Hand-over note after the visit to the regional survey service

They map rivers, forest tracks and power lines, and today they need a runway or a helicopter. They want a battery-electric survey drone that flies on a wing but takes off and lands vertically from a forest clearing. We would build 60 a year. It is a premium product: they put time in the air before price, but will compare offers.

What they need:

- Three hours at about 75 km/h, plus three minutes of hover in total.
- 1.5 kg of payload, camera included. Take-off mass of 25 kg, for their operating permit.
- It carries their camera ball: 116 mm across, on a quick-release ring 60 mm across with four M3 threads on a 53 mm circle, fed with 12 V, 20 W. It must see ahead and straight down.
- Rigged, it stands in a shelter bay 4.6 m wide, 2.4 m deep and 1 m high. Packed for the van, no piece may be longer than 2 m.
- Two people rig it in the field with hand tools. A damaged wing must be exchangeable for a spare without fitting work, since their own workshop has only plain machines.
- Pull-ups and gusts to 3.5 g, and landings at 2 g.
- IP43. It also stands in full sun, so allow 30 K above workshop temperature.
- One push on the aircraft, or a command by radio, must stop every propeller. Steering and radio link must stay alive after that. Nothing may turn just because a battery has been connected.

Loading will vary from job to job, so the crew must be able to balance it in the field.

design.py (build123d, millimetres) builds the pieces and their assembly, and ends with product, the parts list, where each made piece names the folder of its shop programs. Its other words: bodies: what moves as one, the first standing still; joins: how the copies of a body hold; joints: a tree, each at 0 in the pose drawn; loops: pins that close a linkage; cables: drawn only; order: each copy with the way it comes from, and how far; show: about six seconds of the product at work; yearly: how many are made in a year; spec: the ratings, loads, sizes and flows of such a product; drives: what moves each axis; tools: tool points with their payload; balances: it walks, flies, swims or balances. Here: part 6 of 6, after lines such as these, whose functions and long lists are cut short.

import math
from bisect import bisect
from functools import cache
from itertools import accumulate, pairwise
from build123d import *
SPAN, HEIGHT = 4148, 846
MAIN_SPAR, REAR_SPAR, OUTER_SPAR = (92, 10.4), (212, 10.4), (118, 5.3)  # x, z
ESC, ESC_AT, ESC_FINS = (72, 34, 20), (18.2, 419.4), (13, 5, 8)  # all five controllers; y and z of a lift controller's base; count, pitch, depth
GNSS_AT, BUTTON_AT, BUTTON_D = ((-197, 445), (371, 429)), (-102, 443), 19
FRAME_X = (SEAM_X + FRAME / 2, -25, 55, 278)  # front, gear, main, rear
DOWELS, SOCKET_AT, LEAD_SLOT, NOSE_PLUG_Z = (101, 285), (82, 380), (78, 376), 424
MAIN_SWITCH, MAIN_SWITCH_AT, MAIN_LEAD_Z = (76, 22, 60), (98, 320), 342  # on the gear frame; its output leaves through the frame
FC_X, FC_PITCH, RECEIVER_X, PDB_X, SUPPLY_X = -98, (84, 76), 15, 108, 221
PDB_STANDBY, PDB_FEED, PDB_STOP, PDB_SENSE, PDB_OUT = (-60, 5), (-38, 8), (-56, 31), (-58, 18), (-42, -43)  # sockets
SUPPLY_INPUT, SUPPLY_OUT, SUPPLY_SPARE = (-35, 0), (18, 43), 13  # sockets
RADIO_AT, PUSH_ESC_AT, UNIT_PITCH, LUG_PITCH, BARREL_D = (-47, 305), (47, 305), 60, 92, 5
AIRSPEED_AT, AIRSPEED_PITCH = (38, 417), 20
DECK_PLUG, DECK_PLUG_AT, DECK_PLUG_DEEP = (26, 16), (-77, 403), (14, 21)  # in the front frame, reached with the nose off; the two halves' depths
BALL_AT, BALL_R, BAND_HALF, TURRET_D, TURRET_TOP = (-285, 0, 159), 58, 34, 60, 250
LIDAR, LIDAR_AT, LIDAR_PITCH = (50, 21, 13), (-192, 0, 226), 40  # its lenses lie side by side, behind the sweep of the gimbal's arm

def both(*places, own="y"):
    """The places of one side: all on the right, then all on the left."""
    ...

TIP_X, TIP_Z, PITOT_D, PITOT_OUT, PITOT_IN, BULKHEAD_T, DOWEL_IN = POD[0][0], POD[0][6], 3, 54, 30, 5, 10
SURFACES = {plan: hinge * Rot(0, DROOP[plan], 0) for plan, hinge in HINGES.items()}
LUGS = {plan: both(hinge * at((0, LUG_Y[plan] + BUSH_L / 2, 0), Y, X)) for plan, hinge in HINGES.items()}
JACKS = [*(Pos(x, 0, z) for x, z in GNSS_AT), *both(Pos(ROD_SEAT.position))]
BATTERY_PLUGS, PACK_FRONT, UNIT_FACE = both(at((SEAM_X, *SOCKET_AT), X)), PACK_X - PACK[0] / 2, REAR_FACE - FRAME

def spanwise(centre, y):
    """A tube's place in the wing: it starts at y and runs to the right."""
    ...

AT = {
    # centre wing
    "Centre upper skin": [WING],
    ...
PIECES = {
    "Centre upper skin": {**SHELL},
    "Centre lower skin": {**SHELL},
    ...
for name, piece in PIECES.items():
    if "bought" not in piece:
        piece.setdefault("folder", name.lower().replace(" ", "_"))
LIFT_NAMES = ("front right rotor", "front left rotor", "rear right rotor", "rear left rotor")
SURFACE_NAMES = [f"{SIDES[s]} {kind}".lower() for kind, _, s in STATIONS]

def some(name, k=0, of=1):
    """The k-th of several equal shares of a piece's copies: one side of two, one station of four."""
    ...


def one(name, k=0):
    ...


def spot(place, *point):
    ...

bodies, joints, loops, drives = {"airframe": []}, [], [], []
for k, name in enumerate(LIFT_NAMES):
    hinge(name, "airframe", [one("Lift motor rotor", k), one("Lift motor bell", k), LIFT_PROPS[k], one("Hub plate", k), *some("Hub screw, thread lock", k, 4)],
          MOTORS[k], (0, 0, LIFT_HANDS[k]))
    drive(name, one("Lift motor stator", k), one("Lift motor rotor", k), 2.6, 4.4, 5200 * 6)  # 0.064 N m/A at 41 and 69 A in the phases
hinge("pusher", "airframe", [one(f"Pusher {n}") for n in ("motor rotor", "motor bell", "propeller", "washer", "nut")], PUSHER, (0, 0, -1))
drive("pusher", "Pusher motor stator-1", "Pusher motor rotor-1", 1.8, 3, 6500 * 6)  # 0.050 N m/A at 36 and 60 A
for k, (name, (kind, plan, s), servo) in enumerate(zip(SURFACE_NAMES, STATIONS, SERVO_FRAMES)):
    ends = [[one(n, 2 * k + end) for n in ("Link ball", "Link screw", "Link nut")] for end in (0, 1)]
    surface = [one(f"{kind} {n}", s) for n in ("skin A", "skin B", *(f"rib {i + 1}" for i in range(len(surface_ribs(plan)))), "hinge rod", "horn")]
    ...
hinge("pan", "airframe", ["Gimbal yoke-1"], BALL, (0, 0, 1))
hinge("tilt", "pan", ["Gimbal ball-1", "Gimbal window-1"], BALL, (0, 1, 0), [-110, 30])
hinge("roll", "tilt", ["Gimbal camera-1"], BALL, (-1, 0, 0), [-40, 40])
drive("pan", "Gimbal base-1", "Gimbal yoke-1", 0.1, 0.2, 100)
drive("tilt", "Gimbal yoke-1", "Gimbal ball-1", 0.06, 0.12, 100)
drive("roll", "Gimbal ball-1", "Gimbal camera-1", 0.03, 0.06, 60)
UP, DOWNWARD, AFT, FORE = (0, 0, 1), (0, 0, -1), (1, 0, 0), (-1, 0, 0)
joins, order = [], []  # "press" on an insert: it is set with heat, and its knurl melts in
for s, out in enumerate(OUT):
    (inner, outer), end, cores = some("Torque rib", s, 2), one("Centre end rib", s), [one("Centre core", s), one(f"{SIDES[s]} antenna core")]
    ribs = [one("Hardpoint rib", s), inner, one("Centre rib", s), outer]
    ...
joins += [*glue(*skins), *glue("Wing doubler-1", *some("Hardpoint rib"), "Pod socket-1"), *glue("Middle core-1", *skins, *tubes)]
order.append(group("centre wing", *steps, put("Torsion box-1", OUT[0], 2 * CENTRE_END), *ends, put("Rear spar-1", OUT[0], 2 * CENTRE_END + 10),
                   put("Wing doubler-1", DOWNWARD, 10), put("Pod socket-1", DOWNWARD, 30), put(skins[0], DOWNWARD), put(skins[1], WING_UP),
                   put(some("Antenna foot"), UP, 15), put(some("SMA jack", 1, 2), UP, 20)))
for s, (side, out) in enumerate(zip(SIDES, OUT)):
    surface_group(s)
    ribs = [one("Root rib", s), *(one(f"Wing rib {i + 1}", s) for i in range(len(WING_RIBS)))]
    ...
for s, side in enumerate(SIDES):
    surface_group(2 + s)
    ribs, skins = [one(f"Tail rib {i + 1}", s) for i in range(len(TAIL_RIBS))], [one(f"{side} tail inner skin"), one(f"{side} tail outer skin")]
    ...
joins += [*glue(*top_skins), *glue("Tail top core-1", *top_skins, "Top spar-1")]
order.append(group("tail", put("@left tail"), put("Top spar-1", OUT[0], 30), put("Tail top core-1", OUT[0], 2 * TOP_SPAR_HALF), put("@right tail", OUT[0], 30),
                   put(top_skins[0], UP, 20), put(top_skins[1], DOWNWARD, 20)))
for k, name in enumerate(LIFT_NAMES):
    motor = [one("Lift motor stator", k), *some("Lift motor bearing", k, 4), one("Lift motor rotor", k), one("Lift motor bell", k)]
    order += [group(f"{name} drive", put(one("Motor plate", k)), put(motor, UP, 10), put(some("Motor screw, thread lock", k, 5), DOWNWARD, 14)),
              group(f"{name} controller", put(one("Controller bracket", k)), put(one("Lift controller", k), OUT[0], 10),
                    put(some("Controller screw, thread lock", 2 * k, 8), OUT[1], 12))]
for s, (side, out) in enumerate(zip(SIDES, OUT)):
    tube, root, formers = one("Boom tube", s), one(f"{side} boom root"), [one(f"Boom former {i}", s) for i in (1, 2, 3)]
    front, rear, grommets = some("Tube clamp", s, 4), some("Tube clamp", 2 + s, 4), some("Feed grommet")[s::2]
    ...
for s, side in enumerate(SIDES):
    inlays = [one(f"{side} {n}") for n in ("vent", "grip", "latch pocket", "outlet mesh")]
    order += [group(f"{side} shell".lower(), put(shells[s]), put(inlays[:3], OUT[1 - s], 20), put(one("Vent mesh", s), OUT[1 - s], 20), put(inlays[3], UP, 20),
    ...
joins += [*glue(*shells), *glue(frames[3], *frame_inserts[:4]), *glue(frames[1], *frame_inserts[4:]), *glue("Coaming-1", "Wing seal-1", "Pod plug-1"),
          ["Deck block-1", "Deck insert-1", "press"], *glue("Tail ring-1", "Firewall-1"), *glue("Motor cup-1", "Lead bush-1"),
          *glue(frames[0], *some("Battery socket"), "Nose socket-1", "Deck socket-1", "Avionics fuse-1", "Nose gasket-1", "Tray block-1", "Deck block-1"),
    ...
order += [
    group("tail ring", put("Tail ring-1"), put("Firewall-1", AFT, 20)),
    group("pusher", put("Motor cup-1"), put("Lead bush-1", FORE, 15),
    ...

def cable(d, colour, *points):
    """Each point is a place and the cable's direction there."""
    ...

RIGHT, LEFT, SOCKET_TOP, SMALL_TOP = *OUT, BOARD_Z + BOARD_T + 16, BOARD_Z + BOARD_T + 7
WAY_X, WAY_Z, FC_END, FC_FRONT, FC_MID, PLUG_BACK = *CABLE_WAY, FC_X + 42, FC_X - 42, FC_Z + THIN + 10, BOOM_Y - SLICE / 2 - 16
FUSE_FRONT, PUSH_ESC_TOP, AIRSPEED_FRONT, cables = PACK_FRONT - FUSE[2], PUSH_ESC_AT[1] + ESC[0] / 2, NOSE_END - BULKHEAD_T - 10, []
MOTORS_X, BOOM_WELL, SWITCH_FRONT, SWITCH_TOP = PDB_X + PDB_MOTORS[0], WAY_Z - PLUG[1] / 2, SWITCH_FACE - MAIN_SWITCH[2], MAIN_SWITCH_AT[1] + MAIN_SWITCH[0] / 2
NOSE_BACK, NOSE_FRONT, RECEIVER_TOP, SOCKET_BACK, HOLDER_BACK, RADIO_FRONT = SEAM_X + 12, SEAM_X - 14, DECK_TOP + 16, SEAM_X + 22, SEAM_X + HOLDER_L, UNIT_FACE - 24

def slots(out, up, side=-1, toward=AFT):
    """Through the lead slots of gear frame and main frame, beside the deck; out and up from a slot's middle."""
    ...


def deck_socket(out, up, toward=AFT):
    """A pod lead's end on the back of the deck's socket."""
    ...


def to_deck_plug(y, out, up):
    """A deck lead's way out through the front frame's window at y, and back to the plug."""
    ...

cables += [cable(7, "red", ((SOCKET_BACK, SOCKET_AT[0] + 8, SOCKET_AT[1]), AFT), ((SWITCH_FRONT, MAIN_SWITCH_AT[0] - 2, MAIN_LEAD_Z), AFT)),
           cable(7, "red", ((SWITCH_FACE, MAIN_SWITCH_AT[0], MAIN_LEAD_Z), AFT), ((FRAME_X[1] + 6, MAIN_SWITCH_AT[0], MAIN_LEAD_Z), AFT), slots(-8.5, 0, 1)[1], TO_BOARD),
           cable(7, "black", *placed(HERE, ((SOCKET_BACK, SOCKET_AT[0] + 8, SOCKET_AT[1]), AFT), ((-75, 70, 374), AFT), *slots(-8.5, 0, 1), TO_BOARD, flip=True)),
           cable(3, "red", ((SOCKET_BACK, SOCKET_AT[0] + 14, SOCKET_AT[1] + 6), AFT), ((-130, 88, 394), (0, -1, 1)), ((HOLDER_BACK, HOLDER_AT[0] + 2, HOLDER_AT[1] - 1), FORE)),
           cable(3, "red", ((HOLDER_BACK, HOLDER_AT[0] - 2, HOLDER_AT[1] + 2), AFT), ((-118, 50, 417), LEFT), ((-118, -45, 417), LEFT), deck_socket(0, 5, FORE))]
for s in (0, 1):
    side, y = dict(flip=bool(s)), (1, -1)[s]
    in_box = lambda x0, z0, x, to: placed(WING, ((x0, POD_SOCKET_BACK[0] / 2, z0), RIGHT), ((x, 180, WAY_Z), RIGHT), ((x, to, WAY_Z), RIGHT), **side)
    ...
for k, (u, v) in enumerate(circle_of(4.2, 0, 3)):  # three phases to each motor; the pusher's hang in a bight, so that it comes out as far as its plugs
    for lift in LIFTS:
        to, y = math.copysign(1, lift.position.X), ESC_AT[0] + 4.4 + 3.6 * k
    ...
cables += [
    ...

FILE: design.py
    cable(4, "red", ((SUPPLY_X + SUPPLY_OUT[0], SUPPLY_OUT[1], SMALL_TOP), UP), ((215, 52, 405), FORE), ((110, 52, 402), FORE), ((FRAME_X[2], 44, 402), FORE),
          ((FC_END, 21, FC_MID), FORE)),
    cable(3, "grey", ((FC_END, 0, FC_MID - 6), AFT), ((RECEIVER_X - 22, 0, RECEIVER_TOP - 8), AFT)),
    # from the deck to its plug: all the flight controller's signals, the avionics' feed, the stop relay's loom and both satellite coax
    cable(7, "grey", ((FC_FRONT, -18, FC_MID), FORE), *to_deck_plug(-18, 8, 0)),
    cable(3, "red", ((PDB_X + PDB_STANDBY[0], PDB_STANDBY[1], SMALL_TOP + 4), UP), ((32, -4, 405), (-1, -0.7, 0)), ((FRAME_X[1], -33, 401), FORE), *to_deck_plug(-33, 0, -4)),
    cable(4, "yellow", ((PDB_X + PDB_STOP[0], PDB_STOP[1], SMALL_TOP), UP), ((30, 18, 409), (-1, -0.9, 0)), ((FRAME_X[1] - 12, -33, 407), FORE), *to_deck_plug(-33, 0, 4)),
    *(cable(2.5, "black", ((RECEIVER_X + 10 * k, -29, RECEIVER_TOP), UP), ((FRAME_X[1], -44, DECK_PLUG_AT[1] + 3 * k), FORE), *to_deck_plug(-44, -8, 3 * k)) for k in (-1, 1)),
    # from the deck's socket aft: serial line and stop contact of the radio, the pusher's throttle, and the rear antenna's coax
    cable(3, "grey", deck_socket(4, -5), *slots(1.5, -4.5), ((185, -78, 363), (1, 0.1, -0.2)), ((RADIO_FRONT, RADIO_AT[0] - 16, RADIO_AT[1] + 34), AFT)),
    cable(2.5, "yellow", deck_socket(7.5, -6), *slots(5, -4.5), ((185, -82, 361), (1, 0.1, -0.2)), ((RADIO_FRONT, RADIO_AT[0] - 20, RADIO_AT[1] + 27), AFT)),
    cable(2.5, "orange", deck_socket(11, -4), *slots(8.5, -2.5), ((160, -86, 373), AFT), ((218, -45, 360), (0.3, 1, -0.1)), ((226, 25, 345), (0.2, 1, -0.3)),
          ((UNIT_FACE - ESC[2], PUSH_ESC_AT[0] + 10, PUSH_ESC_TOP - 8), AFT)),

    cable(2.5, "black", deck_socket(11, 0), *slots(10, 1.5), ((225, -82, 378), AFT), ((FRAME_X[3], -68, 376), (1, 0.4, 0)), ((350, -8, 398), (1, 0.5, 0.3)),
          (spot(JACKS[1], 0, 0, -13), UP)),
    # over the deck: to the nose's socket, to the button and on to the main switch's enable, and from that switch's Hall sensor
    cable(2.5, "black", deck_socket(-10.5, 5), ((-138, -40, 419), (0, 1, 0.3)), ((NOSE_BACK, -10, NOSE_PLUG_Z), FORE)),
    cable(5, "grey", deck_socket(-5.5, 5), ((-130, -40, 419), (0, 1, 0.3)), ((NOSE_BACK, -5, NOSE_PLUG_Z - 1), FORE)),
    cable(3, "yellow", deck_socket(4, 5), ((BUTTON_AT[0] - 6, -50, 419), (0.2, 1, 0.2)), ((BUTTON_AT[0], -BUTTON_D / 2, BUTTON_AT[1] - 19), RIGHT)),
    cable(2.5, "yellow", ((BUTTON_AT[0], BUTTON_D / 2, BUTTON_AT[1] - 18), RIGHT), ((-86, 72, 412), (0.3, 1, -0.7)), ((SWITCH_FRONT + 10, MAIN_SWITCH_AT[0], SWITCH_TOP), DOWNWARD)),
    cable(2.5, "grey", deck_socket(7.5, 5), ((-82, -45, 417), (0.2, 1, 0)), ((-76, 55, 417), RIGHT), ((SWITCH_FRONT + 18, MAIN_SWITCH_AT[0] - 4, SWITCH_TOP), DOWNWARD)),
    # the camera's video, from the nose's socket straight to the radio
    cable(4, "blue", ((NOSE_BACK, 7, NOSE_PLUG_Z), AFT), ((-128, 34, 425), (0.7, 1, 0)), ((-70, 74, 402), (1, 0.3, -0.8)), *slots(5, 0, 1), ((160, 76, 366), (1, -0.2, -0.15)),
          ((206, 10, 352), (0.2, -1, -0.2)), ((RADIO_FRONT, RADIO_AT[0] + 14, RADIO_AT[1] + 30), AFT)),
    # in the nose
    cable(5, "black", ((NOSE_FRONT, -7, NOSE_PLUG_Z), FORE), ((-250, -10, 380), (-0.5, 0, -1)), ((BALL_AT[0], 0, TURRET_TOP + 30), DOWNWARD),
          ((BALL_AT[0], 0, TURRET_TOP), DOWNWARD)),
    cable(2.5, "grey", ((NOSE_FRONT, -1, NOSE_PLUG_Z), FORE), ((NOSE_FRONT - 20, 14, 414), RIGHT), ((AIRSPEED_FRONT, AIRSPEED_AT[0] - 9, AIRSPEED_AT[1]), AFT)),
    # hoses for total and static pressure
    cable(4, "white", ((AIRSPEED_FRONT, *AIRSPEED_AT), FORE), ((-330, 12, 392), (-1, -0.2, -0.2)), ((TIP_X + PITOT_IN, 0, TIP_Z), FORE)),
    cable(4, "white", ((AIRSPEED_FRONT, AIRSPEED_AT[0] + 8, AIRSPEED_AT[1]), FORE), ((-330, 22, 392), (-1, -0.1, -0.2)),
          ((TIP_X + PITOT_IN - 5, PITOT_D / 2, TIP_Z), (-1, -1.5, 0))),
    cable(3, "grey", ((NOSE_FRONT, 4, NOSE_PLUG_Z - 2), FORE), ((-222, 12, 380), DOWNWARD), ((-226, 22, 254), DOWNWARD),
          ((LIDAR_AT[0] - LIDAR[1] / 2, 16, LIDAR_AT[2] + 7), AFT)),
    cable(2.5, "black", ((NOSE_FRONT, 9, NOSE_PLUG_Z), FORE), (spot(JACKS[0], 0, 2, -13), (-0.4, -0.6, 1)))]

product = {
    "name": "VTOL fixed-wing survey drone", "yearly": 60, "pieces": PIECES, "bodies": bodies, "joins": joins, "joints": joints, "loops": loops,
    "drives": drives, "order": order,
    "tools": [{"on": "Gimbal plate-1", "at": list(BALL_AT), "payload_kg": 1.5}],
    "balances": True,
    # Rails
    #   drives, 44.4 V (50.4 full), 92 A in hover, 180 A with every drive at its rating, 300 A for 10 s with every drive at its peak: two 6S packs in series,
    #     each with its 200 A fuse and anti-spark plug (200 A, 300 peak); 6 AWG through the main switch (300 A) to the distribution board,
    #     where each pole's lug is screwed onto three 85 A terminals under the wing's opening and covered by a rubber boot
    #   avionics, 44.4 V 3.3 A: from the plus socket ahead of the main switch, through the 10 A fuse in the front frame and the deck plug (three contacts)
    #     to the distribution board. It is live as long as the packs are plugged in, whatever the stop does. It feeds
    #     12 V 4 A, twice 7.4 V 5 A, 5 V 2 A: the supply board's four converters, behind a 5 A fuse; each voltage has its own kind of plug
    #     a second 5 V 2 A: the distribution board's own converter, behind its own fuse
    # Loads
    #   lift motors (36 A from the supply, 60 peak): an 80 A controller beside the tube under each motor; 10 AWG pair from the distribution board through
    #     pod plug, torsion box, boom plug and boom tube; three phase leads
    #   pusher motor (36 A, 60 peak): an 80 A controller on the rear frame; 10 AWG pair from the distribution board; three phase leads with bullet plugs
    #   throttle and servo signals: from the flight controller through the deck plug; two looms through the pod plug to the boom plugs, and from each boom's
    #     socket a twisted throttle lead to each of its two controllers; a lead of its own to the pusher's controller
    #   servos with their encoders (2.5 A stalled): one 7.4 V rail for each side's aileron and ruddervator, through the pod plug and on in the wing's loom,
    #     through boom plug, wing plug and tail plug
    #   gimbal (three motors, drivers, encoders, slip ring): 12 V and control through the nose plug and the bayonet ring; its video comes back on two
    #     Ethernet pairs the same way, and goes from the nose's socket to the datalink computer
    #   datalink computer: 12 V, video, serial line to the flight controller, stop contact, coax through the pod plug to both rod antennas
    #   flight controller: both 5 V rails; it feeds the satellite receiver (CAN; coax to both stub antennas), and through the nose plug airspeed sensor and lidar
    #   battery current and voltage: the main switch's Hall sensor and the distribution board's divider, to two analogue inputs of the flight controller
    #   stop: one pole of the button on the pod and one contact of a relay on the distribution board lie in series in the main switch's enable loop.
    #     The relay is open without power. Its coil hangs on the avionics' feed, behind a resistor. Only the button's other pole, which closes when the
    #     button is out, pulls it in; its second contact then holds it. The radio's stop contact, open at rest, bridges the coil, and the relay drops
    #     open until the button has been let out. A stop or a broken loop cuts the five drives and nothing else: the aircraft glides under control
    # The controllers limit each motor to 60 A. Leads wear braided sleeve, and both boards a conformal coat.
    # To draw the deck: with the nose off, undo the deck plug; with the wing off, take the power leads off the two boards, all between x = 86 and 244.
    "cables": cables,
    "show": [{"move": {**dict(zip(SURFACE_NAMES, (15, -25, 25, 25))), "pan": 50, "tilt": -60, "roll": 20}, "seconds": 1},
             {"move": {**dict(zip(SURFACE_NAMES, (-25, 15, -25, -25))), "pan": -50, "tilt": -90, "roll": -20}, "seconds": 1},
             {"move": {**dict.fromkeys(LIFT_NAMES, 1080), **dict.fromkeys(SURFACE_NAMES, 0), "pan": 0, "roll": 0}, "seconds": 1.5, "steady": True},
             {"move": {**dict.fromkeys(LIFT_NAMES, 1800), "pusher": 720}, "seconds": 1, "steady": True},
             {"move": {"pusher": 2160, **dict(zip(SURFACE_NAMES, (5, -15, -10, 10))), "pan": 90, "tilt": -45}, "seconds": 1.5, "steady": True}],
    "spec": {"size": [None, SPAN, HEIGHT], "grams": 25000, "volts": 44.4, "watts": 800, "ip": 43, "run_hours": 3,
             "loads": [*({"on": plate_name, "newtons": 120, "way": list(UP)} for plate_name in some("Motor plate")),
                       {"on": "Motor cup-1", "newtons": 70, "way": list(FORE)},
                       *({"on": one("Outer spar", s), "newtons": 330, "way": list(UP), "at": spot(place)}
                         for s, place in enumerate(both(spanwise(OUTER_SPAR, 1230))))]},
}
